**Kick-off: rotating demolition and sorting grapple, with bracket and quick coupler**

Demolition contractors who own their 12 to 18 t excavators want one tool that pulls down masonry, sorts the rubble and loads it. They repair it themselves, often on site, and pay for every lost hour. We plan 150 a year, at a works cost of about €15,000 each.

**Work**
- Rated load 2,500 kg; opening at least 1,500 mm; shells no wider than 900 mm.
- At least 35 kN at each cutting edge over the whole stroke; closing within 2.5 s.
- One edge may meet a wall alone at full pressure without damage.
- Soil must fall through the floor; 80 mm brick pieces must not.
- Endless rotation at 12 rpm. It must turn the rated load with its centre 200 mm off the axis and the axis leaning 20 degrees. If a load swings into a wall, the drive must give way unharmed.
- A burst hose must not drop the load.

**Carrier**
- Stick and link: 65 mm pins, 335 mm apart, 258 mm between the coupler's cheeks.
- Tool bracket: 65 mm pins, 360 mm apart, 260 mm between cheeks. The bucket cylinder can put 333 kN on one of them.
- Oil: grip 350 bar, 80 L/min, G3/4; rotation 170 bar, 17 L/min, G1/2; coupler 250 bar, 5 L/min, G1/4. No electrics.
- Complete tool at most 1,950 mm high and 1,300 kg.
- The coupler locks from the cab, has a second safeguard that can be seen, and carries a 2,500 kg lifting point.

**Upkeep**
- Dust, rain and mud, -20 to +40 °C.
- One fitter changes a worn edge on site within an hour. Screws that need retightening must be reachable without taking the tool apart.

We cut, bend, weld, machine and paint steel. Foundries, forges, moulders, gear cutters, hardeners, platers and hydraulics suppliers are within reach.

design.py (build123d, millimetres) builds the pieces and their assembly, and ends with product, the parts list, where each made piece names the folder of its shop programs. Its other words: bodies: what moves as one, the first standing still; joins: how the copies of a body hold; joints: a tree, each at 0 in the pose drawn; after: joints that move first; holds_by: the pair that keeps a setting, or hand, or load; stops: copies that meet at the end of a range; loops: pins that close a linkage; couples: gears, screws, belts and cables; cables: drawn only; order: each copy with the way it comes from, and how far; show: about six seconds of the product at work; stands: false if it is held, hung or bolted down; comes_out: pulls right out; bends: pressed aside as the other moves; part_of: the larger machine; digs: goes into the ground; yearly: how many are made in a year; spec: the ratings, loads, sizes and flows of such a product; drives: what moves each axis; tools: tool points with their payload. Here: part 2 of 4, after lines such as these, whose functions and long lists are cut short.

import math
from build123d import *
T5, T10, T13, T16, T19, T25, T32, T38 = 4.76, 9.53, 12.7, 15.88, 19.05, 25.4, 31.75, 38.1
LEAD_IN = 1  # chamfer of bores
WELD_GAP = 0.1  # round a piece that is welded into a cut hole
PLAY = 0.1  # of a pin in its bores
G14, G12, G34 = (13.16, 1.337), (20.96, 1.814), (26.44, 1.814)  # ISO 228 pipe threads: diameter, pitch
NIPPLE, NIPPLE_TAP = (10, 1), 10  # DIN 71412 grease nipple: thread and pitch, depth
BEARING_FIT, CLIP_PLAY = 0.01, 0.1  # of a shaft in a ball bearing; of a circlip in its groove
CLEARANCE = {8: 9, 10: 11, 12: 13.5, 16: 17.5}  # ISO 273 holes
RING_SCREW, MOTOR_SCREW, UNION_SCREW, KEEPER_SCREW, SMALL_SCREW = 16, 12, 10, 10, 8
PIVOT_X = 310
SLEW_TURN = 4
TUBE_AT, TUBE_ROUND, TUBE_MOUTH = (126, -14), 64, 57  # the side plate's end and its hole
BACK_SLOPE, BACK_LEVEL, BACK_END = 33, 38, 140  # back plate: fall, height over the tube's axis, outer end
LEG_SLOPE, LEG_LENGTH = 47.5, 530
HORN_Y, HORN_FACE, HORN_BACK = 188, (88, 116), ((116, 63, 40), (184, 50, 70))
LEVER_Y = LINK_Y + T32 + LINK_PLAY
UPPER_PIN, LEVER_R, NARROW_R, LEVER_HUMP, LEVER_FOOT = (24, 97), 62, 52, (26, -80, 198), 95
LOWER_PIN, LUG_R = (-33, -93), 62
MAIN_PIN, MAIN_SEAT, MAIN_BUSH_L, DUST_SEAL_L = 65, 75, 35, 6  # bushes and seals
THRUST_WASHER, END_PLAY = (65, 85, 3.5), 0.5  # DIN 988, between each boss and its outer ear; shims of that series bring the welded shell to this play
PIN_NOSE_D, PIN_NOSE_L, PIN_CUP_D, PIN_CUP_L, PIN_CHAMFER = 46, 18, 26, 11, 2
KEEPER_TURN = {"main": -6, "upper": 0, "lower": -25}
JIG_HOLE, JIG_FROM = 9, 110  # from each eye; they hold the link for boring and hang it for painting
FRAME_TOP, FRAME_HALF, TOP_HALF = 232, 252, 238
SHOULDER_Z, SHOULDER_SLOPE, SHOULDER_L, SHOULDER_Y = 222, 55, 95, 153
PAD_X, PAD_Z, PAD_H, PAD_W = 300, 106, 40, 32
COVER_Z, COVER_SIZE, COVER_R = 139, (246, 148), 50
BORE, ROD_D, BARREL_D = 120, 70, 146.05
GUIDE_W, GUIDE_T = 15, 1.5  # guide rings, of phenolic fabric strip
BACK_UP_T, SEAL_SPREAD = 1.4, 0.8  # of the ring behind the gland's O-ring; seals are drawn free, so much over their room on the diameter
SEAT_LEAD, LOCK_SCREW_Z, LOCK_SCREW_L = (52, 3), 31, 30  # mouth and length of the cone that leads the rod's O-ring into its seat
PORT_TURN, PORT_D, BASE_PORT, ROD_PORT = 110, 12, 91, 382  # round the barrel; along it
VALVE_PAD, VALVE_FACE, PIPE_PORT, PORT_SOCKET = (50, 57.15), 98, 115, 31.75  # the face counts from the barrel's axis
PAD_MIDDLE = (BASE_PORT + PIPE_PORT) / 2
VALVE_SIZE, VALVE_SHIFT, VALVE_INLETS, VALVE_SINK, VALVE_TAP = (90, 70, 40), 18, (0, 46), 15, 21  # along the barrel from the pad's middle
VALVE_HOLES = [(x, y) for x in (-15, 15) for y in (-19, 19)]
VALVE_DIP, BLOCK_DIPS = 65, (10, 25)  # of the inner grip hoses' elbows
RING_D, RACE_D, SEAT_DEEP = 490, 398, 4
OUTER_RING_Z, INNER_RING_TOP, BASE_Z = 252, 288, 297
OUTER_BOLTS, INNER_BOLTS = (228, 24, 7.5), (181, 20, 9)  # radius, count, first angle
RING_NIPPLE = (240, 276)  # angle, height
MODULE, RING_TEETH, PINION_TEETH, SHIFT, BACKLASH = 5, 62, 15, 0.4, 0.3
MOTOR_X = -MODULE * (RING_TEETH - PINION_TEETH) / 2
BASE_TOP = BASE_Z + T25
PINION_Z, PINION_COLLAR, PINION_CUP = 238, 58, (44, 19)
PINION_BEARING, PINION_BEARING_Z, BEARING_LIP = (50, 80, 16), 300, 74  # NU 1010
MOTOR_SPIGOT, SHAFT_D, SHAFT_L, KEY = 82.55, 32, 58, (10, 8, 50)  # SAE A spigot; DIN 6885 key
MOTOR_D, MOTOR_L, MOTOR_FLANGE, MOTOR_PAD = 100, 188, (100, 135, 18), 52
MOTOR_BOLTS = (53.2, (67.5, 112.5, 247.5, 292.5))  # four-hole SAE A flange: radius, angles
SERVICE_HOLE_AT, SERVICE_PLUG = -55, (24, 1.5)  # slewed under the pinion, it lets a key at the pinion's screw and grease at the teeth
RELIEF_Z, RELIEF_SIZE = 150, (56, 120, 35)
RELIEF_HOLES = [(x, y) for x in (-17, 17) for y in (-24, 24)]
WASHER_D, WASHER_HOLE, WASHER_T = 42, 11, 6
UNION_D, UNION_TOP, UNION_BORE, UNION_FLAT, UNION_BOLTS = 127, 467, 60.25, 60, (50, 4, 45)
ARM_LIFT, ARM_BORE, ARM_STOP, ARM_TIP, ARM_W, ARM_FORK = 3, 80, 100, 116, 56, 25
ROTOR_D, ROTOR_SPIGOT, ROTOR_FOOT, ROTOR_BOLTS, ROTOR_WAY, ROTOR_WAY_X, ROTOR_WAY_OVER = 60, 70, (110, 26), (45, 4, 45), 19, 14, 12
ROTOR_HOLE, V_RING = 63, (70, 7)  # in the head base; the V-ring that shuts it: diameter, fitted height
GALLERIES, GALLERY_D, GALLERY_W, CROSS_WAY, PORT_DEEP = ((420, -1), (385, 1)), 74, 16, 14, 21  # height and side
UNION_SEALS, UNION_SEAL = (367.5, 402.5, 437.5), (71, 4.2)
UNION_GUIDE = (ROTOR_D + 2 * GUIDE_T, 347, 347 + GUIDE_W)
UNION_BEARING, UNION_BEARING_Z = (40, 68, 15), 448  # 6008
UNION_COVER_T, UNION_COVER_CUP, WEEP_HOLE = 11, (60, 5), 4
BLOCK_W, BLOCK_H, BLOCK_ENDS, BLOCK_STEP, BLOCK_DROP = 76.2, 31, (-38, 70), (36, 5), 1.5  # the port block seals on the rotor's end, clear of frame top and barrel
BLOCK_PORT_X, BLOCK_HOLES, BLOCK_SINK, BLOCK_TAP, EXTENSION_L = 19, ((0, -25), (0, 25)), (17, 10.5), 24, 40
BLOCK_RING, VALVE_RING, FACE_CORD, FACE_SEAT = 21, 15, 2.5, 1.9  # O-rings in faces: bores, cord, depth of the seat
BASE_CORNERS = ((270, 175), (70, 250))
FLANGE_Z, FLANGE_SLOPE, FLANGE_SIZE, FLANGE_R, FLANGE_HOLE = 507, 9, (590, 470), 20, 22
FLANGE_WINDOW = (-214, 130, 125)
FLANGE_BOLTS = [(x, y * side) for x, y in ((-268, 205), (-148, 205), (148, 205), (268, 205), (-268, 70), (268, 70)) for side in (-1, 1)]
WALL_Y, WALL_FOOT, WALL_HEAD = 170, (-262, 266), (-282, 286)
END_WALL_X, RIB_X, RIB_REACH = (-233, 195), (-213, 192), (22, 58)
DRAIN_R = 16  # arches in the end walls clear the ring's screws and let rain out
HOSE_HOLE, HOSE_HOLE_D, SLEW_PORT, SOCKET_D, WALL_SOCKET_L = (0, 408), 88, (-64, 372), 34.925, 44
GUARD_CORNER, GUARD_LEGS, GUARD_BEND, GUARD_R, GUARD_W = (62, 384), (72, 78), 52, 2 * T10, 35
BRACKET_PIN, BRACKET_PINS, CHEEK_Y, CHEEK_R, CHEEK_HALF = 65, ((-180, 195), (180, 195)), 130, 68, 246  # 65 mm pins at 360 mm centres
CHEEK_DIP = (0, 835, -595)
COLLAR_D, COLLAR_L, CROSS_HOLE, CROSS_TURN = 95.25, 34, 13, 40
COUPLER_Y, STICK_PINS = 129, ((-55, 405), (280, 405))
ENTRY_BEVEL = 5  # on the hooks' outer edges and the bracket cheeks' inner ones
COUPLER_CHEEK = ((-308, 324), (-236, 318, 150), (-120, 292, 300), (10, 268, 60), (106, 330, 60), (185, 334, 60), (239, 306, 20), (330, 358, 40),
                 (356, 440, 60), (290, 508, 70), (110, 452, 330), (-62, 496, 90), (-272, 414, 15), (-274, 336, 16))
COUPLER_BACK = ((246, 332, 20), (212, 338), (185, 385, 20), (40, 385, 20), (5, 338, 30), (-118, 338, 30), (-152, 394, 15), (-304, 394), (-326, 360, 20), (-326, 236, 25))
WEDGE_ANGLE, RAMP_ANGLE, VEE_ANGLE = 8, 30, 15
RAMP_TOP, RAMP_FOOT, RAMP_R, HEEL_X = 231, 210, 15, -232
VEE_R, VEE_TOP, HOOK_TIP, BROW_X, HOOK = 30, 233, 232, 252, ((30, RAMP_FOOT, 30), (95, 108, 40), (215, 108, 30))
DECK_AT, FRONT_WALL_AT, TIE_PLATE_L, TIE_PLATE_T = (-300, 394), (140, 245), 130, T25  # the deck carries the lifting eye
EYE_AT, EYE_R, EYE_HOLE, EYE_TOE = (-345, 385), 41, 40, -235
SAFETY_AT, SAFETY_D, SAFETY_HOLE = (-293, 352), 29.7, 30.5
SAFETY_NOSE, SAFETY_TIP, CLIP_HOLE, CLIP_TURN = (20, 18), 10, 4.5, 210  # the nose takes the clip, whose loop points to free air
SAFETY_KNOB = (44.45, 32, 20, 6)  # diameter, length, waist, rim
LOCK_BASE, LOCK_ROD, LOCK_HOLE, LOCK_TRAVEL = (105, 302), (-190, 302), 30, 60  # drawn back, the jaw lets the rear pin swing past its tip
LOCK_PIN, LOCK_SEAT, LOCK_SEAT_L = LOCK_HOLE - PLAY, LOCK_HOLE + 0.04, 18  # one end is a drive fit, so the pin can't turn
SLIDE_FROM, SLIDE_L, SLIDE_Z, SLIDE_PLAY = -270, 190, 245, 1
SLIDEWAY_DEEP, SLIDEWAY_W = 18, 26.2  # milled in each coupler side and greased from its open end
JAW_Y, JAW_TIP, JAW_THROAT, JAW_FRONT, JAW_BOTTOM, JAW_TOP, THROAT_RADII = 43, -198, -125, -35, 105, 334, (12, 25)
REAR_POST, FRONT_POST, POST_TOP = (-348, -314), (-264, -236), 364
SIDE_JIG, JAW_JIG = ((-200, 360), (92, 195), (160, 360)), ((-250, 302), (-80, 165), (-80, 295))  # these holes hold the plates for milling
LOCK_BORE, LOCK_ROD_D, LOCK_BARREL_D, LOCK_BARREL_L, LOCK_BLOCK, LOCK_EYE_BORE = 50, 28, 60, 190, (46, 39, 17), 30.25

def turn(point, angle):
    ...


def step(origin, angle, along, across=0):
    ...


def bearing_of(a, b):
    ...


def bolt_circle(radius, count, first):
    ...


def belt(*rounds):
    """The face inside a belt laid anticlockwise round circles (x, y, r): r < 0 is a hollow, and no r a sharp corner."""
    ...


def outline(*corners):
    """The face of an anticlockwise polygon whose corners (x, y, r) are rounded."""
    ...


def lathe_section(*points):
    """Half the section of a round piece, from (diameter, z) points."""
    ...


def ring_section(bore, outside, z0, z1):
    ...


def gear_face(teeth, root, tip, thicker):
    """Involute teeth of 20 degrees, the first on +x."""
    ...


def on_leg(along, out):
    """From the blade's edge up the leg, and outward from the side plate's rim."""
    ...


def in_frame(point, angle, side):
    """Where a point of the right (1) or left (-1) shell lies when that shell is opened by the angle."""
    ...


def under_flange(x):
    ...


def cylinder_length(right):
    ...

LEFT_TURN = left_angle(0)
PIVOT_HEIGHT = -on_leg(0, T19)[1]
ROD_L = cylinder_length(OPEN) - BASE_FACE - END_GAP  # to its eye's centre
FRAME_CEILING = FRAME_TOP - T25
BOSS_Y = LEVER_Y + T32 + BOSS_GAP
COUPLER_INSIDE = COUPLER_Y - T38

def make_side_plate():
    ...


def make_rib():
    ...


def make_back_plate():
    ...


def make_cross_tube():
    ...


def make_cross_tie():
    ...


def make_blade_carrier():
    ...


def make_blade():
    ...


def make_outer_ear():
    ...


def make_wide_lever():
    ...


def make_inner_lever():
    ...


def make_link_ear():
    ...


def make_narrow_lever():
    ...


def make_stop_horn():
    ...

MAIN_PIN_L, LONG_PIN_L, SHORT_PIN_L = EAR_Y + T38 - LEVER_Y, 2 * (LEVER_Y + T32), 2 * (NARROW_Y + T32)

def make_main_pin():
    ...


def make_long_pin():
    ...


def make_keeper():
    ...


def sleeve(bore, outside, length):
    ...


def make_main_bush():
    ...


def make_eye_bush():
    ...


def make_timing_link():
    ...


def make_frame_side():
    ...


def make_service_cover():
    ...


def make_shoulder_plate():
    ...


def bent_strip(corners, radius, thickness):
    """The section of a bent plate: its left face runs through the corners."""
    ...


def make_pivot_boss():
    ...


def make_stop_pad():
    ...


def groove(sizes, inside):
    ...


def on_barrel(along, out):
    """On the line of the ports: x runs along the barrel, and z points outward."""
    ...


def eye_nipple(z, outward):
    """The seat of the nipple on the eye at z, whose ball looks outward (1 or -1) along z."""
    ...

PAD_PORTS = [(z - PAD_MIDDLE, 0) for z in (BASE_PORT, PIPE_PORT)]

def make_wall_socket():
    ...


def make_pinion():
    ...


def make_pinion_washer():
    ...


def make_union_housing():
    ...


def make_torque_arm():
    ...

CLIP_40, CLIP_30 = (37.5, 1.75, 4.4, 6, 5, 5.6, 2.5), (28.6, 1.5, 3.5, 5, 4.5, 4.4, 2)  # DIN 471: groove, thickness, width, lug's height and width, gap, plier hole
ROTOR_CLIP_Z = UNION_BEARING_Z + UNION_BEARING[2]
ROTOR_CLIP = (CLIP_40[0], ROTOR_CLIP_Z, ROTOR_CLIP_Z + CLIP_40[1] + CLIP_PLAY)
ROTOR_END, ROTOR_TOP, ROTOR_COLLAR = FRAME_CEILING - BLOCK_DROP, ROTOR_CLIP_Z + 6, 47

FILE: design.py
ROTOR_PROFILE = [(0, ROTOR_END), (ROTOR_SPIGOT - PLAY - 2 * LEAD_IN, ROTOR_END), (ROTOR_SPIGOT - PLAY, ROTOR_END + LEAD_IN), (ROTOR_SPIGOT - PLAY, FRAME_TOP), (ROTOR_FOOT[0], FRAME_TOP),
                 (ROTOR_FOOT[0], FRAME_TOP + ROTOR_FOOT[1]), (ROTOR_D - PLAY / 2, FRAME_TOP + ROTOR_FOOT[1]), (ROTOR_D - PLAY / 2, UNION_BEARING_Z - 3.5), (ROTOR_D - 2, UNION_BEARING_Z - 1),
                 (ROTOR_COLLAR, UNION_BEARING_Z - 1), (ROTOR_COLLAR, UNION_BEARING_Z), (UNION_BEARING[0] + BEARING_FIT, UNION_BEARING_Z), (UNION_BEARING[0] + BEARING_FIT, ROTOR_TOP - LEAD_IN),
                 (UNION_BEARING[0] - 2 * LEAD_IN, ROTOR_TOP), (0, ROTOR_TOP)]


def make_union_rotor():
    with BuildPart() as rotor:
        revolve(lathe_section(*ROTOR_PROFILE))
        revolve(groove(ROTOR_CLIP, False), mode=Mode.SUBTRACT)
        for z, side in GALLERIES:  # each way runs from its gallery down to the port block
            with Locations((side * ROTOR_WAY_X, 0, ROTOR_END)):
                Hole(ROTOR_WAY / 2, z + ROTOR_WAY_OVER - ROTOR_END)
            with Locations(Location((side * ROTOR_D / 2, 0, z), (0, side * 90, 0))):
                Hole(CROSS_WAY / 2, ROTOR_D / 2 - ROTOR_WAY_X)
        with Locations(*[(x, y, FRAME_TOP) for x, y in bolt_circle(*ROTOR_BOLTS)]):
            Hole(CLEARANCE[UNION_SCREW] / 2, ROTOR_FOOT[1])
        with Locations(*[(x, y, ROTOR_END) for x, y in BLOCK_HOLES]):
            Hole(UNION_SCREW / 2, BLOCK_TAP)
    return rotor.part


BLOCK_PORTS = [Location((side * BLOCK_PORT_X, BLOCK_ENDS[1], -BLOCK_H / 2), (-90, 0, 0)) for side in (-1, 1)]
BLOCK_WAYS, BLOCK_WAY_DEEP = [(side * ROTOR_WAY_X, 0) for side in (-1, 1)], BLOCK_H / 2 + PORT_D / 2 + 0.5


def make_port_block():
    (near, far), (step_y, step_h) = BLOCK_ENDS, BLOCK_STEP
    with BuildPart() as block:
        with BuildSketch(Plane.YZ):
            add(outline((near, 0), (near, step_h - BLOCK_H), (step_y, step_h - BLOCK_H), (step_y, -BLOCK_H), (far, -BLOCK_H), (far, 0)))
        extrude(amount=BLOCK_W / 2, both=True)
        with Locations(*BLOCK_WAYS):
            CounterBoreHole(ROTOR_WAY / 2, BLOCK_RING / 2 + FACE_CORD, FACE_SEAT, BLOCK_WAY_DEEP)
        with Locations(*BLOCK_PORTS):  # G1/2
            CounterBoreHole(PORT_D / 2, G12[0] / 2, PORT_DEEP, far + PORT_D / 2)
        with Locations(*[Location((x, y, step_h - BLOCK_H), (180, 0, 0)) for x, y in BLOCK_HOLES]):
            CounterBoreHole(CLEARANCE[UNION_SCREW] / 2, BLOCK_SINK[0] / 2, BLOCK_SINK[1])
    return block.part


COVER_PILOT = ROTOR_CLIP_Z + CLIP_PLAY - UNION_TOP
UNION_COVER_PROFILE = [(UNION_BEARING[1] - PLAY - 1, COVER_PILOT), (UNION_BEARING[1] - PLAY, COVER_PILOT + 0.5), (UNION_BEARING[1] - PLAY, 0), (UNION_D, 0),
                       (UNION_D, UNION_COVER_T - LEAD_IN), (UNION_D - 2 * LEAD_IN, UNION_COVER_T), (0, UNION_COVER_T)]


def make_union_cover():
    with BuildPart() as cover:
        revolve(lathe_section((0, UNION_COVER_CUP[1]), UNION_COVER_CUP, (UNION_COVER_CUP[0], COVER_PILOT), *UNION_COVER_PROFILE))
        with Locations(*bolt_circle(*UNION_BOLTS)):
            Hole(CLEARANCE[UNION_SCREW] / 2)
        Hole(WEEP_HOLE / 2)  # oil that passes the top seal can't build up pressure
    return cover.part


# ---- Head
BASE_SEAT = (RACE_D - 2, RING_D + PLAY)  # milled for the slewing ring's outer race
MOTOR_HOLES = [turn((MOTOR_BOLTS[0], 0), angle) for angle in MOTOR_BOLTS[1]]
MOTOR_TAPS = [(MOTOR_X + x, y) for x, y in MOTOR_HOLES]
SPIGOT_DEEP = BASE_TOP - PINION_BEARING_Z - PINION_BEARING[2]


def make_head_base():
    half = [*BASE_CORNERS, *[(-x, y) for x, y in BASE_CORNERS[::-1]]]
    with BuildPart() as base:
        extrude(outline(*half, *[(-x, -y) for x, y in half]), T25)
        revolve(ring_section(*BASE_SEAT, 0, SEAT_DEEP), mode=Mode.SUBTRACT)
        with Locations((0, 0, T25)):
            Hole(ROTOR_HOLE / 2)
        with Locations((MOTOR_X, 0, T25)):
            CounterSinkHole(MOTOR_SPIGOT / 2, MOTOR_SPIGOT / 2 + LEAD_IN, SPIGOT_DEEP, 90)
            CounterBoreHole(BEARING_LIP / 2, PINION_BEARING[1] / 2, BASE_TOP - PINION_BEARING_Z)
        for points, d in ((bolt_circle(*OUTER_BOLTS), RING_SCREW), (MOTOR_TAPS, MOTOR_SCREW), ([(ARM_STOP, 0)], RING_SCREW)):
            with Locations(*points):
                Hole(d / 2)
    return base.part


def make_head_wall():
    with BuildPart() as wall:
        with BuildSketch():
            add(outline((WALL_FOOT[0], BASE_TOP), (WALL_FOOT[1], BASE_TOP), *[(x, under_flange(x)) for x in WALL_HEAD[::-1]]))
            with Locations(HOSE_HOLE):
                Circle(HOSE_HOLE_D / 2, mode=Mode.SUBTRACT)
            with Locations(SLEW_PORT):
                Circle(SOCKET_D / 2 + WELD_GAP, mode=Mode.SUBTRACT)
        extrude(amount=T19)
    return wall.part


def end_wall(x):
    with BuildPart() as wall:
        with BuildSketch():
            Rectangle(2 * (WALL_Y - T19), under_flange(x + T19) - BASE_TOP, align=(Align.CENTER, Align.MIN))
            with Locations(*[(y, 0) for x, y in bolt_circle(*OUTER_BOLTS) if x > END_WALL_X[1]]):
                Circle(DRAIN_R, mode=Mode.SUBTRACT)
        extrude(amount=T19)
    return wall.part


def make_tall_end_wall():
    return end_wall(END_WALL_X[0])


def make_short_end_wall():
    return end_wall(END_WALL_X[1])


def head_rib(x):
    height = under_flange(x + T16) - BASE_TOP
    with BuildPart() as rib:
        extrude(outline((0, 0), (RIB_REACH[0], 0), (RIB_REACH[1], height), (0, height)), T16)
    return rib.part


def make_tall_head_rib():
    return head_rib(RIB_X[0])


def make_short_head_rib():
    return head_rib(RIB_X[1])


def make_head_flange():
    x0, x1, half = FLANGE_WINDOW
    with BuildPart() as flange:
        with BuildSketch():
            RectangleRounded(*FLANGE_SIZE, FLANGE_R)
            with Locations(((x0 + x1) / 2, 0)):  # motor and union go in through here
                RectangleRounded(x1 - x0, 2 * half, FLANGE_R, mode=Mode.SUBTRACT)
        extrude(amount=T25)
        with Locations(*FLANGE_BOLTS):
            Hole(FLANGE_HOLE / 2)
    return flange.part


GUARD_LINE = [step(GUARD_CORNER, 270 - GUARD_BEND, GUARD_LEGS[1]), GUARD_CORNER, step(GUARD_CORNER, 90, GUARD_LEGS[0])]


def make_hose_guard():
    with BuildPart() as guard:
        extrude(bent_strip(GUARD_LINE, GUARD_R, T10), GUARD_W)
    return guard.part


# ---- Bracket
def make_bracket_base():
    with BuildPart() as base:
        with BuildSketch():
            RectangleRounded(*FLANGE_SIZE, FLANGE_R)
        extrude(amount=T25)
        with Locations(*FLANGE_BOLTS):
            Hole(FLANGE_HOLE / 2)
    return base.part


def bracket_cheek_outline():
    return belt((-CHEEK_HALF, T25), (CHEEK_HALF, T25), (*BRACKET_PINS[1], CHEEK_R), CHEEK_DIP, (*BRACKET_PINS[0], CHEEK_R))


def make_bracket_cheek():
    with BuildPart() as cheek:
        extrude(bracket_cheek_outline(), T25)
        chamfer(cheek.edges().group_by(Axis.Z)[0].sort_by(Axis.Y)[1:], ENTRY_BEVEL)
        with Locations(*[(*pin, T25) for pin in BRACKET_PINS]):
            CounterSinkHole(BRACKET_PIN / 2, BRACKET_PIN / 2 + LEAD_IN, counter_sink_angle=90)
    return cheek.part


def make_pin_collar():
    with BuildPart() as collar:
        add(sleeve(BRACKET_PIN, COLLAR_D, COLLAR_L))
        with Locations(Location((0, 0, COLLAR_L / 2), (0, 90, 0))):
            Hole(CROSS_HOLE / 2)
    return collar.part


BRACKET_PIN_L = 2 * (CHEEK_Y + T25 + COLLAR_L)


def make_bracket_pin():
    with BuildPart() as pin:
        Cylinder((BRACKET_PIN - PLAY) / 2, BRACKET_PIN_L, align=(Align.CENTER, Align.CENTER, Align.MIN))
        chamfer(pin.edges().filter_by(GeomType.CIRCLE), PIN_CHAMFER)
        with Locations(Location((0, 0, BRACKET_PIN_L - COLLAR_L / 2), (0, 90, 0))):
            Hole(CROSS_HOLE / 2)
    return pin.part


# ---- Quick coupler
def flank(pin, normal, x=None, y=None):
    """The point at x or y of a straight face that touches a bracket pin at that bearing from its centre."""
    (px, py), (nx, ny) = step(pin, normal, BRACKET_PIN / 2), turn((1, 0), normal)
    return (x, py - (x - px) * nx / ny) if y is None else (px - (y - py) * ny / nx, y)


REAR_PIN, FRONT_PIN = BRACKET_PINS
RAMP = [(*flank(REAR_PIN, 90 - RAMP_ANGLE, y=RAMP_TOP), RAMP_R), flank(REAR_PIN, 90 - RAMP_ANGLE, y=RAMP_FOOT)]
VEE = [flank(FRONT_PIN, -90 - VEE_ANGLE, x=HOOK_TIP), (*flank(FRONT_PIN, 90 + VEE_ANGLE, y=FRONT_PIN[1]), VEE_R), (*flank(FRONT_PIN, 90 + VEE_ANGLE, y=VEE_TOP), VEE_R), (BROW_X, VEE_TOP, 12)]
COUPLER_SIDE = ((HEEL_X, RAMP_TOP), *RAMP, *HOOK, *VEE, *COUPLER_BACK)
SLIDE_TOP = SLIDE_Z + T25
SLIDEWAY_END = (SLIDE_FROM + SLIDE_L + LOCK_TRAVEL + SLIDE_PLAY, SLIDE_Z - PLAY + SLIDEWAY_W / 2)  # centre of its round end; the wedge draws the slide onto the lower flank
JAW_MOUTH = [(SLIDE_FROM, SLIDE_TOP), (JAW_THROAT, SLIDE_TOP, THROAT_RADII[0]), (*flank(REAR_PIN, WEDGE_ANGLE - 90, x=JAW_THROAT), THROAT_RADII[1]), (*flank(REAR_PIN, WEDGE_ANGLE - 90, x=JAW_TIP), 6)]
SLIDING_JAW = (*JAW_MOUTH, (JAW_TIP, JAW_BOTTOM + 25, 20), (JAW_TIP + 45, JAW_BOTTOM, 40), (JAW_FRONT, JAW_BOTTOM, 50), (JAW_FRONT, JAW_TOP, 50), (FRONT_POST[1], JAW_TOP, 8), (FRONT_POST[1], POST_TOP, 5),
               (FRONT_POST[0], POST_TOP, 5), (FRONT_POST[0], JAW_TOP, 8), (REAR_POST[1], JAW_TOP, 8), (REAR_POST[1], POST_TOP, 5), (REAR_POST[0], POST_TOP, 5), (REAR_POST[0], JAW_TOP - 14, 20))


def make_coupler_cheek():
    with BuildPart() as cheek:
        extrude(outline(*COUPLER_CHEEK), T25)
        with Locations(*[(*pin, T25) for pin in STICK_PINS]):
            CounterSinkHole(BRACKET_PIN / 2, BRACKET_PIN / 2 + LEAD_IN, counter_sink_angle=90)
    return cheek.part


def make_coupler_side():
    with BuildPart() as side:
        extrude(outline(*COUPLER_SIDE), T38)
        chamfer(side.edges().group_by(Axis.Z)[-1].sort_by(Axis.Y)[0], ENTRY_BEVEL)  # runs on round the whole hook
        with BuildSketch():
            with Locations((SLIDE_FROM, SLIDEWAY_END[1])):
                SlotCenterToCenter(2 * (SLIDEWAY_END[0] - SLIDE_FROM), SLIDEWAY_W)
        extrude(amount=SLIDEWAY_DEEP, mode=Mode.SUBTRACT)
        for centre, d in ((LOCK_BASE, LOCK_HOLE), (SAFETY_AT, SAFETY_HOLE)):
            with Locations((*centre, T38)):
                CounterSinkHole(d / 2, d / 2 + LEAD_IN, counter_sink_angle=90)
        with Locations(*SIDE_JIG):
            Hole(JIG_HOLE / 2)
    return side.part


def make_far_coupler_side():
    with BuildPart() as side:
        add(mirror(make_coupler_side(), Plane.XY.offset(T38 / 2), mode=Mode.PRIVATE))
    return side.part


def make_tie_plate():
    with BuildPart() as plate:
        with BuildSketch():
            Rectangle(TIE_PLATE_L, 2 * COUPLER_INSIDE, align=(Align.MIN, Align.CENTER))
        extrude(amount=TIE_PLATE_T)
    return plate.part


def make_lifting_eye():
    with BuildPart() as eye:
        with BuildSketch():
            add(belt((*EYE_AT, EYE_R), (DECK_AT[0], DECK_AT[1] - TIE_PLATE_T), DECK_AT, (EYE_TOE, DECK_AT[1]), (EYE_TOE, DECK_AT[1] + 4)))
            with Locations(EYE_AT):
                Circle(EYE_HOLE / 2, mode=Mode.SUBTRACT)
            with Locations(DECK_AT):  # clears the corner of the deck
                Circle(4, mode=Mode.SUBTRACT)
        extrude(amount=T25)
    return eye.part


def make_slide_plate():
    with BuildPart() as plate:
        with BuildSketch():
            Rectangle(SLIDE_L, 2 * (COUPLER_INSIDE + SLIDEWAY_DEEP - SLIDE_PLAY), align=(Align.MIN, Align.CENTER))
            with Locations(*[(JAW_THROAT - THROAT_RADII[0] - 4 - SLIDE_FROM, side * (JAW_Y + T38 / 2)) for side in (-1, 1)]):  # the jaws pass through and hang on its top, so their welds bear little
                RectangleRounded(SLIDE_L, T38 + 4 * WELD_GAP, 3, align=(Align.MIN, Align.CENTER), mode=Mode.SUBTRACT)
        extrude(amount=T25)
    return plate.part


def make_sliding_jaw():
    with BuildPart() as jaw:
        extrude(outline(*SLIDING_JAW), T38)
        with Locations((*LOCK_ROD, T38)):
            CounterSinkHole(LOCK_HOLE / 2, LOCK_HOLE / 2 + LEAD_IN, counter_sink_angle=90)
        with Locations(*JAW_JIG):
            Hole(JIG_HOLE / 2)
    return jaw.part


LOCK_GRIPS, CLIP_LAND = (COUPLER_Y + 0.3, JAW_Y + T38 + 0.3), 5  # half the width that each pin holds; length beyond it


def lock_groove(grip, side):
    return CLIP_30[0], side * grip, side * (grip + CLIP_30[1] + CLIP_PLAY)


def lock_pin(grip):
    with BuildPart() as pin:
        half, seat = grip + CLIP_LAND, grip - LOCK_SEAT_L
        revolve(lathe_section((0, -half), (LOCK_PIN, -half), (LOCK_PIN, seat), (LOCK_SEAT, seat), (LOCK_SEAT, half), (0, half)))
        chamfer([edge for edge in pin.edges().filter_by(GeomType.CIRCLE) if abs(edge.arc_center.Z) > grip], LEAD_IN)
        for side in (-1, 1):
            revolve(groove(lock_groove(grip, side), False), mode=Mode.SUBTRACT)
    return pin.part


def make_lock_base_pin():
    return lock_pin(LOCK_GRIPS[0])


def make_lock_rod_pin():
    return lock_pin(LOCK_GRIPS[1])


SAFETY_CLIP_Y = COUPLER_Y + T25 + 6.5
SAFETY_SHANK = SAFETY_TIP + SAFETY_CLIP_Y + COUPLER_Y + T25 + 0.5
SAFETY_L = SAFETY_SHANK + SAFETY_KNOB[1]
SAFETY_WAIST = (SAFETY_KNOB[2], SAFETY_SHANK + SAFETY_KNOB[3], SAFETY_L - SAFETY_KNOB[3])
SAFETY_PROFILE = [(SAFETY_NOSE[0] - 2 * LEAD_IN, 0), (SAFETY_NOSE[0], LEAD_IN), SAFETY_NOSE, (SAFETY_D, SAFETY_NOSE[1] + 10), (SAFETY_D, SAFETY_SHANK), (SAFETY_KNOB[0], SAFETY_SHANK),
                  (SAFETY_KNOB[0], SAFETY_L - LEAD_IN), (SAFETY_KNOB[0] - 2 * LEAD_IN, SAFETY_L)]


def make_safety_pin():
    with BuildPart() as pin:
        revolve(lathe_section((0, 0), *SAFETY_PROFILE, (0, SAFETY_L)))
        revolve(groove(SAFETY_WAIST, False), mode=Mode.SUBTRACT)
        with Locations(Location((0, 0, SAFETY_TIP), (0, 90, 0))):
            Hole(CLIP_HOLE / 2, SAFETY_D)
    return pin.part


# ---- Bought units
def make_outer_race():
    with BuildPart() as race:
        revolve(lathe_section((RACE_D + 0.2, OUTER_RING_Z), (RING_D - 2, OUTER_RING_Z), (RING_D, OUTER_RING_Z + 1), (RING_D, BASE_Z + SEAT_DEEP - 1), (RING_D - 2, BASE_Z + SEAT_DEEP), (RACE_D + 0.2, BASE_Z + SEAT_DEEP),
                              (RACE_D + 0.2, RACE_Z + TRACK_R), (RACE_D + 0.2 + 2 * TRACK_R, RACE_Z), (RACE_D + 0.2, RACE_Z - TRACK_R)))
        with Locations(*bolt_circle(*OUTER_BOLTS)):
            Hole(CLEARANCE[RING_SCREW] / 2)
        with Locations(Rot(0, 0, RING_NIPPLE[0]) * Location((RING_D / 2, 0, RING_NIPPLE[1]), (0, 90, 0))):
            CounterBoreHole(NIPPLE[0] / 2, 10, 4, 13)
            Hole(2, (RING_D - RACE_D) / 2 + 2)
    return race.part


RACE_Z, TRACK_R, INNER_TAP = (OUTER_RING_Z + INNER_RING_TOP) / 2, 14, 28


def make_inner_race():
    foot, pitch = FRAME_TOP - SEAT_DEEP, MODULE * RING_TEETH / 2
    with BuildPart() as race:
        revolve(lathe_section((0, foot), (RACE_D - 2, foot), (RACE_D, foot + 1), (RACE_D, RACE_Z - TRACK_R), (RACE_D + 2 * TRACK_R, RACE_Z), (RACE_D, RACE_Z + TRACK_R), (RACE_D, INNER_RING_TOP), (0, INNER_RING_TOP)))
        extrude(Pos(0, 0, foot) * Rot(0, 0, 180 - SLEW_TURN) * gear_face(RING_TEETH, pitch + MODULE * (SHIFT - 0.9), pitch + MODULE * (SHIFT + 1.25), 0), INNER_RING_TOP - foot, mode=Mode.SUBTRACT)
        with Locations(*[(x, y, foot) for x, y in bolt_circle(*INNER_BOLTS)]):
            Hole(RING_SCREW / 2, INNER_TAP)
    return race.part


RELIEF_FACE = Plane(origin=(-MOTOR_PAD, 0, RELIEF_Z), x_dir=(0, 0, 1), z_dir=(-1, 0, 0))
SHAFT_NECK, SHAFT_INSIDE = 40, 60


def make_motor_case():
    with BuildPart() as case:
        with BuildSketch():
            RectangleRounded(*MOTOR_FLANGE[:2], 16)
            with Locations(*MOTOR_HOLES):
                Circle(CLEARANCE[MOTOR_SCREW] / 2, mode=Mode.SUBTRACT)
        extrude(amount=MOTOR_FLANGE[2])
        revolve(lathe_section((BEARING_LIP, -SPIGOT_DEEP + 1), (BEARING_LIP, -SPIGOT_DEEP), (MOTOR_SPIGOT - 0.05, -SPIGOT_DEEP), (MOTOR_SPIGOT - 0.05, 0), (MOTOR_D - 16, 0), (MOTOR_D - 16, 55), (MOTOR_D, 65),
                              (MOTOR_D, MOTOR_L - 6), (MOTOR_D - 12, MOTOR_L), (0, MOTOR_L), (0, -SPIGOT_DEEP + 1)))
        with Locations(*[(x, y, MOTOR_L) for x, y in MOTOR_HOLES]):  # flutes for the screws and their key
            Hole(10.5, MOTOR_L - MOTOR_FLANGE[2])
        with BuildSketch(RELIEF_FACE):
            Rectangle(RELIEF_SIZE[0], 66)
        extrude(amount=-MOTOR_PAD)
        with Locations(RELIEF_FACE):
            with Locations(*RELIEF_HOLES):
                Hole(4, 18)
            with Locations((0, -12), (0, 12)):
                Hole(5, 25)
        Hole(SHAFT_NECK / 2 + 0.05, SHAFT_INSIDE)
    return case.part


def make_motor_shaft():
    end = -SPIGOT_DEEP - SHAFT_L
    with BuildPart() as shaft:
        revolve(lathe_section((10, end), (SHAFT_D - 2, end), (SHAFT_D - 0.02, end + 1), (SHAFT_D - 0.02, -SPIGOT_DEEP), (SHAFT_NECK, -SPIGOT_DEEP), (SHAFT_NECK, SHAFT_INSIDE - 0.1), (0, SHAFT_INSIDE - 0.1), (0, end + 24), (10, end + 24)))
        with BuildSketch(Plane.YZ.offset(SHAFT_D / 2 - 5)):
            with Locations((0, end + SHAFT_L / 2)):
                SlotOverall(KEY[2], KEY[0], rotation=90)
        extrude(amount=KEY[1], mode=Mode.SUBTRACT)
    return shaft.part


def make_key():
    with BuildPart() as key:
        with BuildSketch():
            SlotOverall(KEY[2], KEY[0])
        extrude(amount=KEY[1])
    return key.part


def make_relief_valve():
    height, width, depth = RELIEF_SIZE
    with BuildPart() as valve:
        Box(*RELIEF_SIZE, align=(Align.CENTER, Align.CENTER, Align.MIN))
        with BuildSketch(Plane.YZ.offset(height / 2)):  # the two relief cartridges, set from above
            with Locations((-22, depth / 2), (22, depth / 2)):
                RegularPolygon(12, 6, major_radius=False)
        extrude(amount=24)
        with Locations(*[(x, y, depth) for x, y in RELIEF_HOLES]):
            CounterBoreHole(4.5, 7.5, 9)
        for side in (-1, 1):
            with Locations(Location((0, side * width / 2, depth / 2), (-side * 90, 0, 0))):
                CounterBoreHole(5, G12[0] / 2, 16, width / 2 - 7)
            with Locations((0, side * 12, 0)):
                Hole(5, depth / 2)
    return valve.part


def make_holding_valve():
    length, width, height = VALVE_SIZE
    with BuildPart() as valve:
        with Locations((VALVE_SHIFT, 0)):
            Box(*VALVE_SIZE, align=(Align.CENTER, Align.CENTER, Align.MIN))
        with BuildSketch(Plane.YZ.offset(VALVE_SHIFT + length / 2)):  # the two cartridges
            with Locations((-width / 4, height / 2), (width / 4, height / 2)):
                RegularPolygon(12, 6, major_radius=False)
        extrude(amount=14)
        for (x, _), inlet in zip(PAD_PORTS, VALVE_INLETS):
            low, high = Vector(x, 0, 8), Vector(inlet, 0, height - 19)
            with Locations(Location((x, 0, 0), (180, 0, 0))):
                CounterBoreHole(PORT_D / 2, VALVE_RING / 2 + FACE_CORD, FACE_SEAT, 14)
            with Locations((inlet, 0, height)):
                CounterBoreHole(PORT_D / 2, G12[0] / 2, 16, 22)
            with Locations(Plane((low + high) / 2, z_dir=high - low)):
                Cylinder(PORT_D / 2 - 0.5, (high - low).length, mode=Mode.SUBTRACT)
        with Locations(*[(x, y, height) for x, y in VALVE_HOLES]):
            CounterBoreHole(4.5, 7.5, VALVE_SINK)
    return valve.part


LOCK_L, LOCK_EYES, LOCK_ROOM = LOCK_BASE[0] - LOCK_ROD[0], (50, 44), (34, 164)  # pin to pin; base eye and rod eye; the bore's two ends
LOCK_SPARE = 20  # of stroke, left to wedge with as pins and jaws wear
LOCK_PORTS = [(-LOCK_BLOCK[0], side * LOCK_BLOCK[2]) for side in (-1, 1)]


def make_lock_barrel():
    with BuildPart() as barrel:
        with Locations(Location((-(LOCK_BARREL_L + 14) / 2, 0, 0), (0, 90, 0))):
            Cylinder(LOCK_BARREL_D / 2, LOCK_BARREL_L - 14)
        with Locations(Rot(90, 0, 0)):
            Cylinder(LOCK_EYES[0] / 2, 2 * (COUPLER_INSIDE - 0.5))
        with Locations((-LOCK_BLOCK[0], 0, 0)):  # check valve block
            Box(40, LOCK_BARREL_D, LOCK_BLOCK[1], align=(Align.CENTER, Align.CENTER, Align.MIN))
        with Locations(Rot(90, 0, 0)):
            Hole(LOCK_EYE_BORE / 2)
        with Locations(*[(x, y, LOCK_BLOCK[1]) for x, y in LOCK_PORTS]):
            Hole(G14[0] / 2, 13)
        with Locations(Location((-sum(LOCK_ROOM) / 2, 0, 0), (0, 90, 0))):
            Cylinder(LOCK_BORE / 2, LOCK_ROOM[1] - LOCK_ROOM[0], mode=Mode.SUBTRACT)
        with Locations(Location((-LOCK_BARREL_L, 0, 0), (0, 90, 0))):
            Hole(LOCK_ROD_D / 2 + 0.05, LOCK_BARREL_L - LOCK_ROOM[1])
    return barrel.part


def make_lock_rod():
    back = LOCK_ROOM[0] + LOCK_TRAVEL
    with BuildPart() as rod:
        with BuildSketch(Plane.YZ.offset(-back)):
            Circle(LOCK_BORE / 2 - 0.05)
        extrude(amount=back - LOCK_ROOM[1] + LOCK_SPARE)
        with BuildSketch(Plane.YZ.offset(-back)):
            Circle(LOCK_ROD_D / 2)
        extrude(amount=back - LOCK_L)
        with Locations(Location((-LOCK_L, 0, 0), (90, 0, 0))):
            Cylinder(LOCK_EYES[1] / 2, 2 * JAW_Y - 1)
            Hole(LOCK_EYE_BORE / 2)
    return rod.part


R_CLIP_D = 4  # wire diameter
R_CLIP_L = 78  # length overall
R_CLIP_PIN = 20  # diameter of the pin that the drawn clip sits on


def make_r_clip_clip():
    grip = (R_CLIP_PIN + R_CLIP_D) / 2 + 0.05  # the wire's middle, round the pin
    loop, bend = 2.4 * R_CLIP_D, 2 * R_CLIP_D
    # the bends before and behind the pin have their centres at (-x, y) and (x, y); the loop's is at (back, loop)
    y = 3.2 * R_CLIP_D
    x = math.sqrt((grip + bend) ** 2 - y ** 2)
    back = -x - math.sqrt((bend + loop) ** 2 - (y - loop) ** 2)
    f, g = loop / (loop + bend), grip / (grip + bend)
    tip = R_CLIP_L + back - loop - R_CLIP_D / 2
    with BuildPart() as clip:
        with BuildLine() as wire:
            Line((tip, 0), (back, 0))
            a = TangentArc((back, 0), (back + f * (-x - back), loop + f * (y - loop)), tangent=(-1, 0))
            b = TangentArc(a @ 1, (-g * x, g * y), tangent=a % 1)
            c = TangentArc(b @ 1, (g * x, g * y), tangent=b % 1)
            TangentArc(c @ 1, (x + 0.77 * bend, y - 0.64 * bend), tangent=c % 1)  # the lip
        with BuildSketch(Plane((tip, 0, 0), z_dir=(-1, 0, 0))):
            Circle(R_CLIP_D / 2)
        sweep(path=wire.line)
        chamfer(clip.faces().filter_by(Plane.YZ).sort_by(Axis.X)[-1].edges(), 0.2 * R_CLIP_D)
    return clip.part


HOSE_END = {G14: (12, 19, 7, 17, 44), G12: (14, 27, 10, 26, 55), G34: (16, 32, 15, 36, 70)}  # thread length, hexagon, bore, ferrule, length
ELBOW_HIGH, ADAPTER_L, CRIMPED = 24, 100, 21


def ferrule_mouth(d, length):
    return (d, length), (d - 3, length), (d - 3, length / 2), (0, length / 2)


def hose_end(thread):
    stud, hexagon, bore, ferrule, length = HOSE_END[thread]
    with BuildPart() as end:
        revolve(lathe_section((0, -stud), (thread[0], -stud), (thread[0], 0.4 * length), (ferrule, 0.4 * length), *ferrule_mouth(ferrule, length)))
        with BuildSketch():
            RegularPolygon(hexagon / 2, 6, major_radius=False)
        extrude(amount=0.3 * length)
        Hole(bore / 2)
    return end.part


def make_grip_hose_end():
    return hose_end(G34)


def make_hose_end():
    return hose_end(G12)

def make_lock_hose_end():
    return hose_end(G14)


def make_hose_elbow():
    stud, hexagon, bore, ferrule, length = HOSE_END[G12]
    arm = Plane.YZ.shift_origin((0, 0, ELBOW_HIGH))
    with BuildPart() as elbow:
        revolve(lathe_section((0, -stud), (G12[0], -stud), (G12[0], ELBOW_HIGH + 7), (G12[0] - 6, ELBOW_HIGH + 10), (0, ELBOW_HIGH + 10)))
        with BuildSketch():
            RegularPolygon(hexagon / 2, 6, major_radius=False)
        extrude(amount=9)
        revolve(arm * lathe_section((0, 0), (17, 0), (17, 0.4 * length), (ferrule, 0.4 * length), *ferrule_mouth(ferrule, length)), Axis(arm.origin, arm.z_dir))
        Hole(bore / 2, ELBOW_HIGH + 5)
        with Locations(arm.offset(length / 2)):
            Hole(bore / 2 - 0.5, length / 2)
    return elbow.part


def extension(thread, length):
    stud, hexagon, bore = HOSE_END[thread][:3]
    with BuildPart() as adapter:
        with BuildSketch():
            RegularPolygon(hexagon / 2, 6, major_radius=False)
        extrude(amount=length)
        revolve(ring_section(0, thread[0], -stud, 0))
        with Locations((0, 0, length)):
            CounterBoreHole(bore / 2, thread[0] / 2, stud + 3)
    return adapter.part


def make_port_adapter():
    return extension(G34, ADAPTER_L)


def make_port_extension():
    return extension(G12, EXTENSION_L)


GREASE_NIPPLE_D = 10  # thread, major diameter
GREASE_NIPPLE_DEEP = 5.5  # length of the thread
GREASE_NIPPLE_AF = 11  # hexagon, across flats
GREASE_NIPPLE_BODY = 3  # height of the hexagon
GREASE_NIPPLE_ANGLE = 0  # the head's lean from the thread's axis
GREASE_NIPPLE_Z = 3  # height at which the head's axis leaves the thread's
GREASE_NIPPLE_OUT = 0  # along the head's axis to its foot
GREASE_NIPPLE_HEAD = 6.5  # diameter of the head's bead, which the coupler grips


def make_grease_nipple_nipple():
    lean = math.radians(GREASE_NIPPLE_ANGLE)
    along = (math.sin(lean), 0, math.cos(lean))
    with BuildPart() as nipple:
        Cylinder(GREASE_NIPPLE_D / 2, GREASE_NIPPLE_DEEP, align=(Align.CENTER, Align.CENTER, Align.MAX))
        chamfer(nipple.edges().group_by(Axis.Z)[0], 0.6)
        with BuildSketch():
            RegularPolygon(GREASE_NIPPLE_AF / 2, 6, major_radius=False, rotation=30)  # a flat faces +x
        extrude(amount=GREASE_NIPPLE_BODY)
        with BuildSketch(Plane(origin=(0, 0, GREASE_NIPPLE_Z), x_dir=(along[2], 0, -along[0]), z_dir=(0, -1, 0))):  # half the head
            f = GREASE_NIPPLE_OUT
            Polygon((0, 0), (3, 0), (3, f), (2.45, f + 1.4), (2.45, f + 2.8), (GREASE_NIPPLE_HEAD / 2, f + 3.8), (GREASE_NIPPLE_HEAD / 2, f + 4.9), (1.6, f + 7.5), (0, f + 7.5), align=None)
        revolve(axis=Axis((0, 0, GREASE_NIPPLE_Z), along))
        with Locations(Plane(origin=(0, 0, GREASE_NIPPLE_Z), x_dir=(along[2], 0, -along[0]), z_dir=along).offset(GREASE_NIPPLE_OUT + 7.5)):
            Cylinder(1, 1, mode=Mode.SUBTRACT)
            with Locations((0, 0, -0.9)):
                Sphere(0.9)  # the ball that closes it
        with Locations((0, 0, -GREASE_NIPPLE_DEEP)):
            Cylinder(1.25, GREASE_NIPPLE_DEEP + GREASE_NIPPLE_Z, align=(Align.CENTER, Align.CENTER, Align.MIN), mode=Mode.SUBTRACT)
    return nipple.part


def ring(bore, outside, length):
    with BuildPart() as part:
        revolve(ring_section(bore, outside, 0, length))
    return part.part


def lip_seal(bore, outside, length, spread=SEAL_SPREAD):
    """A U-cup whose lips point to -z; they are drawn free, spread by so much on the diameter."""
    wall = outside - bore
    with BuildPart() as seal:
        revolve(lathe_section((bore - spread, 0), (bore + 0.3 * wall, 0), (bore + 0.5 * wall, 0.45 * length), (bore + 0.7 * wall, 0), (outside + spread, 0), (outside, length), (bore, length)))
    return seal.part


def make_v_ring():
    bore, (outside, height) = ROTOR_D - SEAL_SPREAD, V_RING
    with BuildPart() as seal:
        revolve(lathe_section((bore, 1.5), (bore + 4, 1.5), (outside - 1, -0.2), (outside, 0.3), (bore + 5, 3), (outside - 2, 3), (outside - 4, height), (bore, height)))
    return seal.part


def o_ring(bore, cord):
    with BuildPart() as part:
        Torus((bore + cord) / 2, cord / 2)
    return part.part


def bearing_ring(sizes, outer):
    bore, outside, width = sizes
    split = bore + 0.4 * (outside - bore)
    return sleeve(split + 0.1, outside, width) if outer else sleeve(bore, split, width)


def split_ring(bore, outside, length):
    with BuildPart() as part:
        revolve(ring_section(bore, outside, 0, length), revolution_arc=357)
    return part.part


def guide_ring(bore):
    return split_ring(bore, bore + 2 * GUIDE_T, GUIDE_W - 0.2)


def circlip(sizes):
    d, thickness, width, lug, lug_width, gap, hole = sizes
    across = (gap + lug_width) / 2
    with BuildPart() as clip:
        with BuildSketch() as flat:
            with Locations((0, 0.2 * width)):
                Circle(d / 2 + 0.8 * width)
            with Locations((-across, -0.3 * d), (across, -0.3 * d)):
                Rectangle(lug_width, d / 2 + lug, align=(Align.CENTER, Align.MAX))
            Circle(d / 2 + lug, mode=Mode.INTERSECT)
            Circle(d / 2, mode=Mode.SUBTRACT)
            Rectangle(gap, d / 2 + 2 * lug, align=(Align.CENTER, Align.MAX), mode=Mode.SUBTRACT)
            fillet(flat.vertices(), 0.15 * width)
            with Locations(*[(side * across, -math.sqrt((d / 2 + lug - hole) ** 2 - across**2)) for side in (-1, 1)]):
                Circle(hole / 2, mode=Mode.SUBTRACT)
        extrude(amount=thickness)
    return clip.part


HEXAGON = {8: (13, 5.3, 6.8), 10: (16, 6.4, 8.4), 12: (18, 7.5, 10.8), 16: (24, 10, 14.8), 20: (30, 12.5, 18)}  # across flats, bolt head, nut
SOCKET_HEAD = {8: (13, 6), 10: (16, 8), 12: (18, 10), 16: (24, 14)}  # head, key


def hexagon(d, height):
    flats = HEXAGON[d][0]
    with BuildPart() as head:
        with BuildSketch():
            RegularPolygon(flats / 2, 6, major_radius=False)
        extrude(amount=height)
        revolve(lathe_section((0, 0), (1.2 * flats, 0), (1.2 * flats, height - 0.08 * flats), (0.95 * flats, height), (0, height)), mode=Mode.INTERSECT)
    return head.part


def shank(d, length):
    return lathe_section((0, -length), (d - 1.2, -length), (d, 0.6 - length), (d, 0), (0, 0))


def hex_bolt(d, length):
    with BuildPart() as bolt:
        add(hexagon(d, HEXAGON[d][1]))
        revolve(shank(d, length))
    return bolt.part


LOCK_NUT = {12: (1.75, 13.3), 16: (2, 16.4), 20: (2.5, 20.3)}  # ISO 7042: pitch, height over the crimped crown


def lock_nut(d):
    flats, _, height = HEXAGON[d]
    with BuildPart() as nut:
        add(hexagon(d, height))
        revolve(lathe_section((0, height), (0.9 * flats, height), (0.8 * flats, LOCK_NUT[d][1]), (0, LOCK_NUT[d][1])))
        Hole(d / 2)
    return nut.part


def keyed_screw(section, top, key, deep):
    with BuildPart() as screw:
        revolve(section)
        with BuildSketch(Plane.XY.offset(top)):
            RegularPolygon(key / 2, 6, major_radius=False)
        extrude(amount=-deep, mode=Mode.SUBTRACT)
    return screw.part


def cap_screw(d, length):
    head, key = SOCKET_HEAD[d]
    return keyed_screw(lathe_section((0, -length), (d - 1.2, -length), (d, 0.6 - length), (d, 0), (head, 0), (head, 0.9 * d), (head - 0.2 * d, d), (0, d)), d, key, 0.55 * d)


BLADE_BOLT_L, BLADE_BOLT_HEAD = 60, 33.6


def make_blade_bolt():
    return keyed_screw(lathe_section((0, -BLADE_BOLT_L), (14.8, -BLADE_BOLT_L), (16, 0.6 - BLADE_BOLT_L), (16, 8 - BLADE_BOLT_HEAD / 2), (BLADE_BOLT_HEAD, 0), (0, 0)), 0, 10, 5)


def make_locking_screw():
    return keyed_screw(shank(SMALL_SCREW, LOCK_SCREW_L), 0, 4, 4.7)


def make_service_plug():
    return keyed_screw(lathe_section((0, -14), (SERVICE_PLUG[0] - 2, -14), (SERVICE_PLUG[0], -13), (SERVICE_PLUG[0], 0), (29, 0), (29, 4), (0, 4)), 4, 12, 7.5)


# ---- Places
SIDES = (-1, 1)  # near, far
FLIP = Rot(180, 0, 0)
FRAME = Pos(0, 0, PIVOT_HEIGHT)
HEAD = FRAME * Rot(0, 0, -SLEW_TURN)
FLANGE = HEAD * Pos(0, 0, FLANGE_Z) * Rot(0, FLANGE_SLOPE, 0)
MOTOR = HEAD * Pos(MOTOR_X, 0, BASE_TOP)
RELIEF = MOTOR * RELIEF_FACE.location
SHAFT = MOTOR * Rot(0, 0, 180)
RIGHT = FRAME * Pos(PIVOT_X, 0, 0)
LEFT = FRAME * Rot(0, 0, 180) * Pos(PIVOT_X, 0, 0) * Rot(0, -LEFT_TURN, 0)
SHELLS = (RIGHT, LEFT)
ROD_PIN, BASE_PIN, LINK_PIN = in_frame(UPPER_PIN, 0, 1), in_frame(UPPER_PIN, LEFT_TURN, -1), in_frame(LOWER_PIN, LEFT_TURN, -1)


def at(point, y=0):
    return Pos(point[0], y, point[1])


def upright(y):
    """A plate drawn in the xy plane stands across y, from y toward the viewer."""
    return Pos(0, y, 0) * Rot(90, 0, 0)


def pair(inner, thickness):
    return [upright(-inner), upright(inner + thickness)]


def facing(side, point, y, angle=0):
    """z points outward on that side, at y from the middle; x is turned up by the angle."""
    return at(point, side * y) * Rot(0, -angle, 0) * Rot(-side * 90, 0, 0)


def leg(along, out):
    x, z = turn((0, -1), LEG_SLOPE)
    return at(on_leg(along, out)) * Plane(origin=(0, 0, 0), x_dir=(0, 1, 0), z_dir=(x, 0, z)).location


LINK = FRAME * at(LINK_PIN) * Rot(0, -bearing_of(LINK_PIN, ROD_PIN), 0)
EYES = FRAME * at(BASE_PIN) * Rot(0, -bearing_of(BASE_PIN, ROD_PIN), 0)
BARREL = EYES * Rot(0, 90, 0)
ROD = BARREL * Pos(0, 0, cylinder_length(0) - ROD_L)
ROD_EYE = EYES * Pos(cylinder_length(0), 0, 0)
BACK = at(TUBE_AT) * Rot(0, BACK_SLOPE, 0) * Rot(0, 0, -90)
VALVE = BARREL * on_barrel(PAD_MIDDLE, VALVE_FACE)
BLOCK = FRAME * Pos(0, 0, ROTOR_END)
BOSSES = [shell * facing(side, (0, 0), BOSS_Y) for shell in SHELLS for side in SIDES]
NEAR_LEFT = 1  # the left shell is the right one turned round, so its far side is toward the viewer
MAIN_PINS = [shell * facing(side, (0, 0), LEVER_Y, KEEPER_TURN["main"]) for shell in SHELLS for side in SIDES]
LONG_PINS = [RIGHT * facing(-1, UPPER_PIN, -LONG_PIN_L / 2, KEEPER_TURN["upper"]), LEFT * facing(NEAR_LEFT, LOWER_PIN, -LONG_PIN_L / 2, KEEPER_TURN["lower"])]
SHORT_PIN = LEFT * facing(NEAR_LEFT, UPPER_PIN, -SHORT_PIN_L / 2, KEEPER_TURN["upper"])
KEEPERS = [pin * Pos(0, 0, MAIN_PIN_L) for pin in MAIN_PINS] + [pin * Pos(0, 0, LONG_PIN_L) for pin in LONG_PINS] + [SHORT_PIN * Pos(0, 0, SHORT_PIN_L)]
NIPPLES = [nose * Pos(0, 0, PIN_NOSE_L - PIN_CUP_L) for nose in KEEPERS[:-1] + [pin * FLIP for pin in LONG_PINS]]
NIPPLES += [HEAD * Rot(0, 0, RING_NIPPLE[0]) * Location((RING_D / 2 - 4, 0, RING_NIPPLE[1]), (0, 90, 0)), BARREL * eye_nipple(0, -1), ROD * eye_nipple(ROD_L, 1)]
HALVES = [FRAME, FRAME * Rot(0, 0, 180)]
COVERS = [half * facing(-1, (0, COVER_Z), FRAME_HALF) for half in HALVES]
SHOULDERS = [half * at((TOP_HALF, SHOULDER_Z)) * Rot(0, SHOULDER_SLOPE, 0) * lie for half in HALVES for lie in (Pos(0, 0, T16) * FLIP, Location())]
PADS = [half * Location((PAD_X - T13, side * (HORN_Y + T32 / 2), PAD_Z), (0, 90, 0)) for half in HALVES for side in SIDES]
BRACKET_COLLARS = [FLANGE * facing(side, pin, CHEEK_Y + T25, CROSS_TURN) for pin in BRACKET_PINS for side in SIDES]
STICK_COLLARS = [FLANGE * facing(side, pin, COUPLER_Y + T25, CROSS_TURN + 10) for pin in STICK_PINS for side in SIDES]
LOCKED_COLLARS = (BRACKET_COLLARS + STICK_COLLARS)[::2]
CROSS_BOLTS = [collar * Location((0, 0, COLLAR_L / 2), (0, 90, 0)) for collar in LOCKED_COLLARS]
LOCK = FLANGE * at(LOCK_BASE)
SAFETY = FLANGE * facing(1, SAFETY_AT, -SAFETY_CLIP_Y - SAFETY_TIP, CLIP_TURN)
UNION_PORTS = [HEAD * facing(side, (0, z), UNION_FLAT) for z, side in GALLERIES]
WALL_PORTS = [HEAD * facing(side, SLEW_PORT, WALL_Y + 4) for side in SIDES]
VALVE_PORTS = [VALVE * Pos(x, 0, VALVE_SIZE[2]) for x in VALVE_INLETS]
LOCK_ENDS = [LOCK * Pos(x, y, LOCK_BLOCK[1]) for x, y in LOCK_PORTS]
ELBOWS = [port * Rot(0, 0, VALVE_DIP) for port in VALVE_PORTS]
ELBOWS += [HEAD * facing(-side, SLEW_PORT, WALL_SOCKET_L - WALL_Y - 4, rise) for side, rise in zip(SIDES, (0, 45))]
ELBOWS += [HEAD * facing(side, (MOTOR_X - MOTOR_PAD - RELIEF_SIZE[2] / 2, BASE_TOP + RELIEF_Z), RELIEF_SIZE[1] / 2) for side in SIDES]
ELBOWS += [BLOCK * port * Pos(0, 0, out) * Rot(0, 0, dip) for port, out, dip in zip(BLOCK_PORTS, (EXTENSION_L, 0), BLOCK_DIPS)]

# Where the hoses end on the stick's pipes, about the head
STICK_GRIP = [HEAD * Location((742, side * 180, 1365), (0, 170, 0)) for side in SIDES]
STICK_SLEW = [HEAD * Location((810, side * 180, 1320), (0, 182, 0)) for side in SIDES]
STICK_LOCK = [HEAD * Location((330, side * LOCK_BLOCK[2], 1203), (0, -65, 0)) for side in SIDES]

if __name__ == "__main__":
    side_plate, rib, back_plate, cross_tube, cross_tie = make_side_plate(), make_rib(), make_back_plate(), make_cross_tube(), make_cross_tie()
    carrier, blade, blade_bolt, blade_nut = make_blade_carrier(), make_blade(), make_blade_bolt(), lock_nut(16)
    outer_ear, horn, wide_lever, link_ear, narrow_lever = make_outer_ear(), make_stop_horn(), make_wide_lever(), make_link_ear(), make_narrow_lever()
    inner_lever, thrust_washer, rod_guide, valve_ring = make_inner_lever(), ring(*THRUST_WASHER), guide_ring(ROD_D), o_ring(VALVE_RING, FACE_CORD)
    main_pin, long_pin, keeper, keeper_screw, nipple = make_main_pin(), make_long_pin(), make_keeper(), hex_bolt(KEEPER_SCREW, 25), make_grease_nipple_nipple()
    main_bush, eye_bush, dust_seal, link = make_main_bush(), make_eye_bush(), lip_seal(MAIN_PIN, MAIN_SEAT, DUST_SEAL_L), make_timing_link()
    frame_side, shoulder, boss, pad, cover, cover_screw = make_frame_side(), make_shoulder_plate(), make_pivot_boss(), make_stop_pad(), make_service_cover(), hex_bolt(SMALL_SCREW, 20)
    head_wall, tall_rib, short_rib, guard, wall_socket = make_head_wall(), make_tall_head_rib(), make_short_head_rib(), make_hose_guard(), make_wall_socket()
    outer_screw, inner_screw, motor_screw, valve_screw = cap_screw(RING_SCREW, 80), cap_screw(RING_SCREW, 45), cap_screw(MOTOR_SCREW, 40), cap_screw(SMALL_SCREW, 40)
    union_screw, rotor_screw, block_screw = cap_screw(UNION_SCREW, 150), cap_screw(UNION_SCREW, 40), cap_screw(UNION_SCREW, 30)
    union_seal, block_ring = ring(ROTOR_D - SEAL_SPREAD, UNION_SEAL[0] + SEAL_SPREAD, UNION_SEAL[1] - 0.6), o_ring(BLOCK_RING, FACE_CORD)
    bracket_cheek, collar, bracket_pin, cross_bolt, cross_nut = make_bracket_cheek(), make_pin_collar(), make_bracket_pin(), hex_bolt(12, 120), lock_nut(12)
    flange_bolt, flange_washer, flange_nut = hex_bolt(20, 80), ring(21, 37, 3), lock_nut(20)
    coupler_cheek, tie_plate, jaw, lock_clip = make_coupler_cheek(), make_tie_plate(), make_sliding_jaw(), circlip(CLIP_30)
    adapter, grip_end, small_end, lock_end, elbow = make_port_adapter(), make_grip_hose_end(), make_hose_end(), make_lock_hose_end(), make_hose_elbow()

    assembly = Compound(children=[
        HEAD * Pos(0, 0, BASE_Z) * make_head_base(),  # Head base-1
        *[HEAD * place * head_wall for place in pair(WALL_Y - T19, T19)],  # Head wall
        HEAD * Pos(END_WALL_X[0], 0, BASE_TOP) * Plane.YZ.location * make_tall_end_wall(),  # Tall end wall-1
        HEAD * Pos(END_WALL_X[1], 0, BASE_TOP) * Plane.YZ.location * make_short_end_wall(),  # Short end wall-1
        *[HEAD * Pos(RIB_X[0] + T16 * (side < 0), side * WALL_Y, BASE_TOP) * Rot(0, 0, side * 90) * Rot(90, 0, 0) * tall_rib for side in SIDES],  # Tall head rib
        *[HEAD * Pos(RIB_X[1] + T16 * (side < 0), side * WALL_Y, BASE_TOP) * Rot(0, 0, side * 90) * Rot(90, 0, 0) * short_rib for side in SIDES],  # Short head rib
        FLANGE * Pos(0, 0, -T25) * make_head_flange(),  # Head flange-1
        *[HEAD * place * guard for place in pair(WALL_Y, GUARD_W)],  # Hose guard
        *[port * FLIP * wall_socket for port in WALL_PORTS],  # Wall socket

        HEAD * make_outer_race(),  # Outer race-1
        FRAME * make_inner_race(),  # Inner race-1
        *[HEAD * Pos(x, y, OUTER_RING_Z) * FLIP * outer_screw for x, y in bolt_circle(*OUTER_BOLTS)],  # Outer race screw
        *[FRAME * Pos(x, y, FRAME_CEILING) * FLIP * inner_screw for x, y in bolt_circle(*INNER_BOLTS)],  # Inner race screw
        MOTOR * make_motor_case(),  # Motor case-1
        SHAFT * make_motor_shaft(),  # Motor shaft-1
        SHAFT * Location((SHAFT_D / 2 - 5, 0, -SPIGOT_DEEP - SHAFT_L / 2), (0, 90, 0)) * make_key(),  # Key-1
        *[MOTOR * Pos(x, y, MOTOR_FLANGE[2]) * motor_screw for x, y in MOTOR_HOLES],  # Motor screw
        RELIEF * make_relief_valve(),  # Relief valve-1
        *[RELIEF * Pos(x, y, RELIEF_SIZE[2] - 9) * valve_screw for x, y in RELIEF_HOLES],  # Valve screw
        SHAFT * Pos(0, 0, PINION_Z - BASE_TOP) * make_pinion(),  # Pinion-1
        SHAFT * Pos(0, 0, PINION_Z + PINION_CUP[1] - WASHER_T - BASE_TOP) * make_pinion_washer(),  # Pinion washer-1
        SHAFT * Pos(0, 0, PINION_Z + PINION_CUP[1] - WASHER_T - BASE_TOP) * FLIP * cap_screw(10, 25),  # Pinion screw-1
        HEAD * Pos(MOTOR_X, 0, PINION_BEARING_Z) * bearing_ring(PINION_BEARING, True),  # Pinion bearing outer-1
        HEAD * Pos(MOTOR_X, 0, PINION_BEARING_Z) * bearing_ring(PINION_BEARING, False),  # Pinion bearing inner-1

        HEAD * make_union_housing(),  # Union housing-1
        HEAD * Pos(0, 0, BASE_TOP + ARM_LIFT) * make_torque_arm(),  # Torque arm-1
        HEAD * Pos(ARM_STOP, 0, BASE_TOP) * cap_screw(RING_SCREW, 20),  # Torque stop-1
        HEAD * Pos(0, 0, UNION_GUIDE[1] + 0.1) * guide_ring(ROTOR_D),  # Union guide ring-1
        FRAME * make_union_rotor(),  # Union rotor-1
        FRAME * Pos(0, 0, BASE_TOP) * make_v_ring(),  # V-ring-1
        HEAD * Pos(0, 0, UNION_TOP) * make_union_cover(),  # Union cover-1
        *[HEAD * Pos(0, 0, z - UNION_SEAL[1] / 2 + 0.3) * union_seal for z in UNION_SEALS],  # Union seal
        HEAD * Pos(0, 0, UNION_BEARING_Z) * bearing_ring(UNION_BEARING, True),  # Union bearing outer-1
        HEAD * Pos(0, 0, UNION_BEARING_Z) * bearing_ring(UNION_BEARING, False),  # Union bearing inner-1
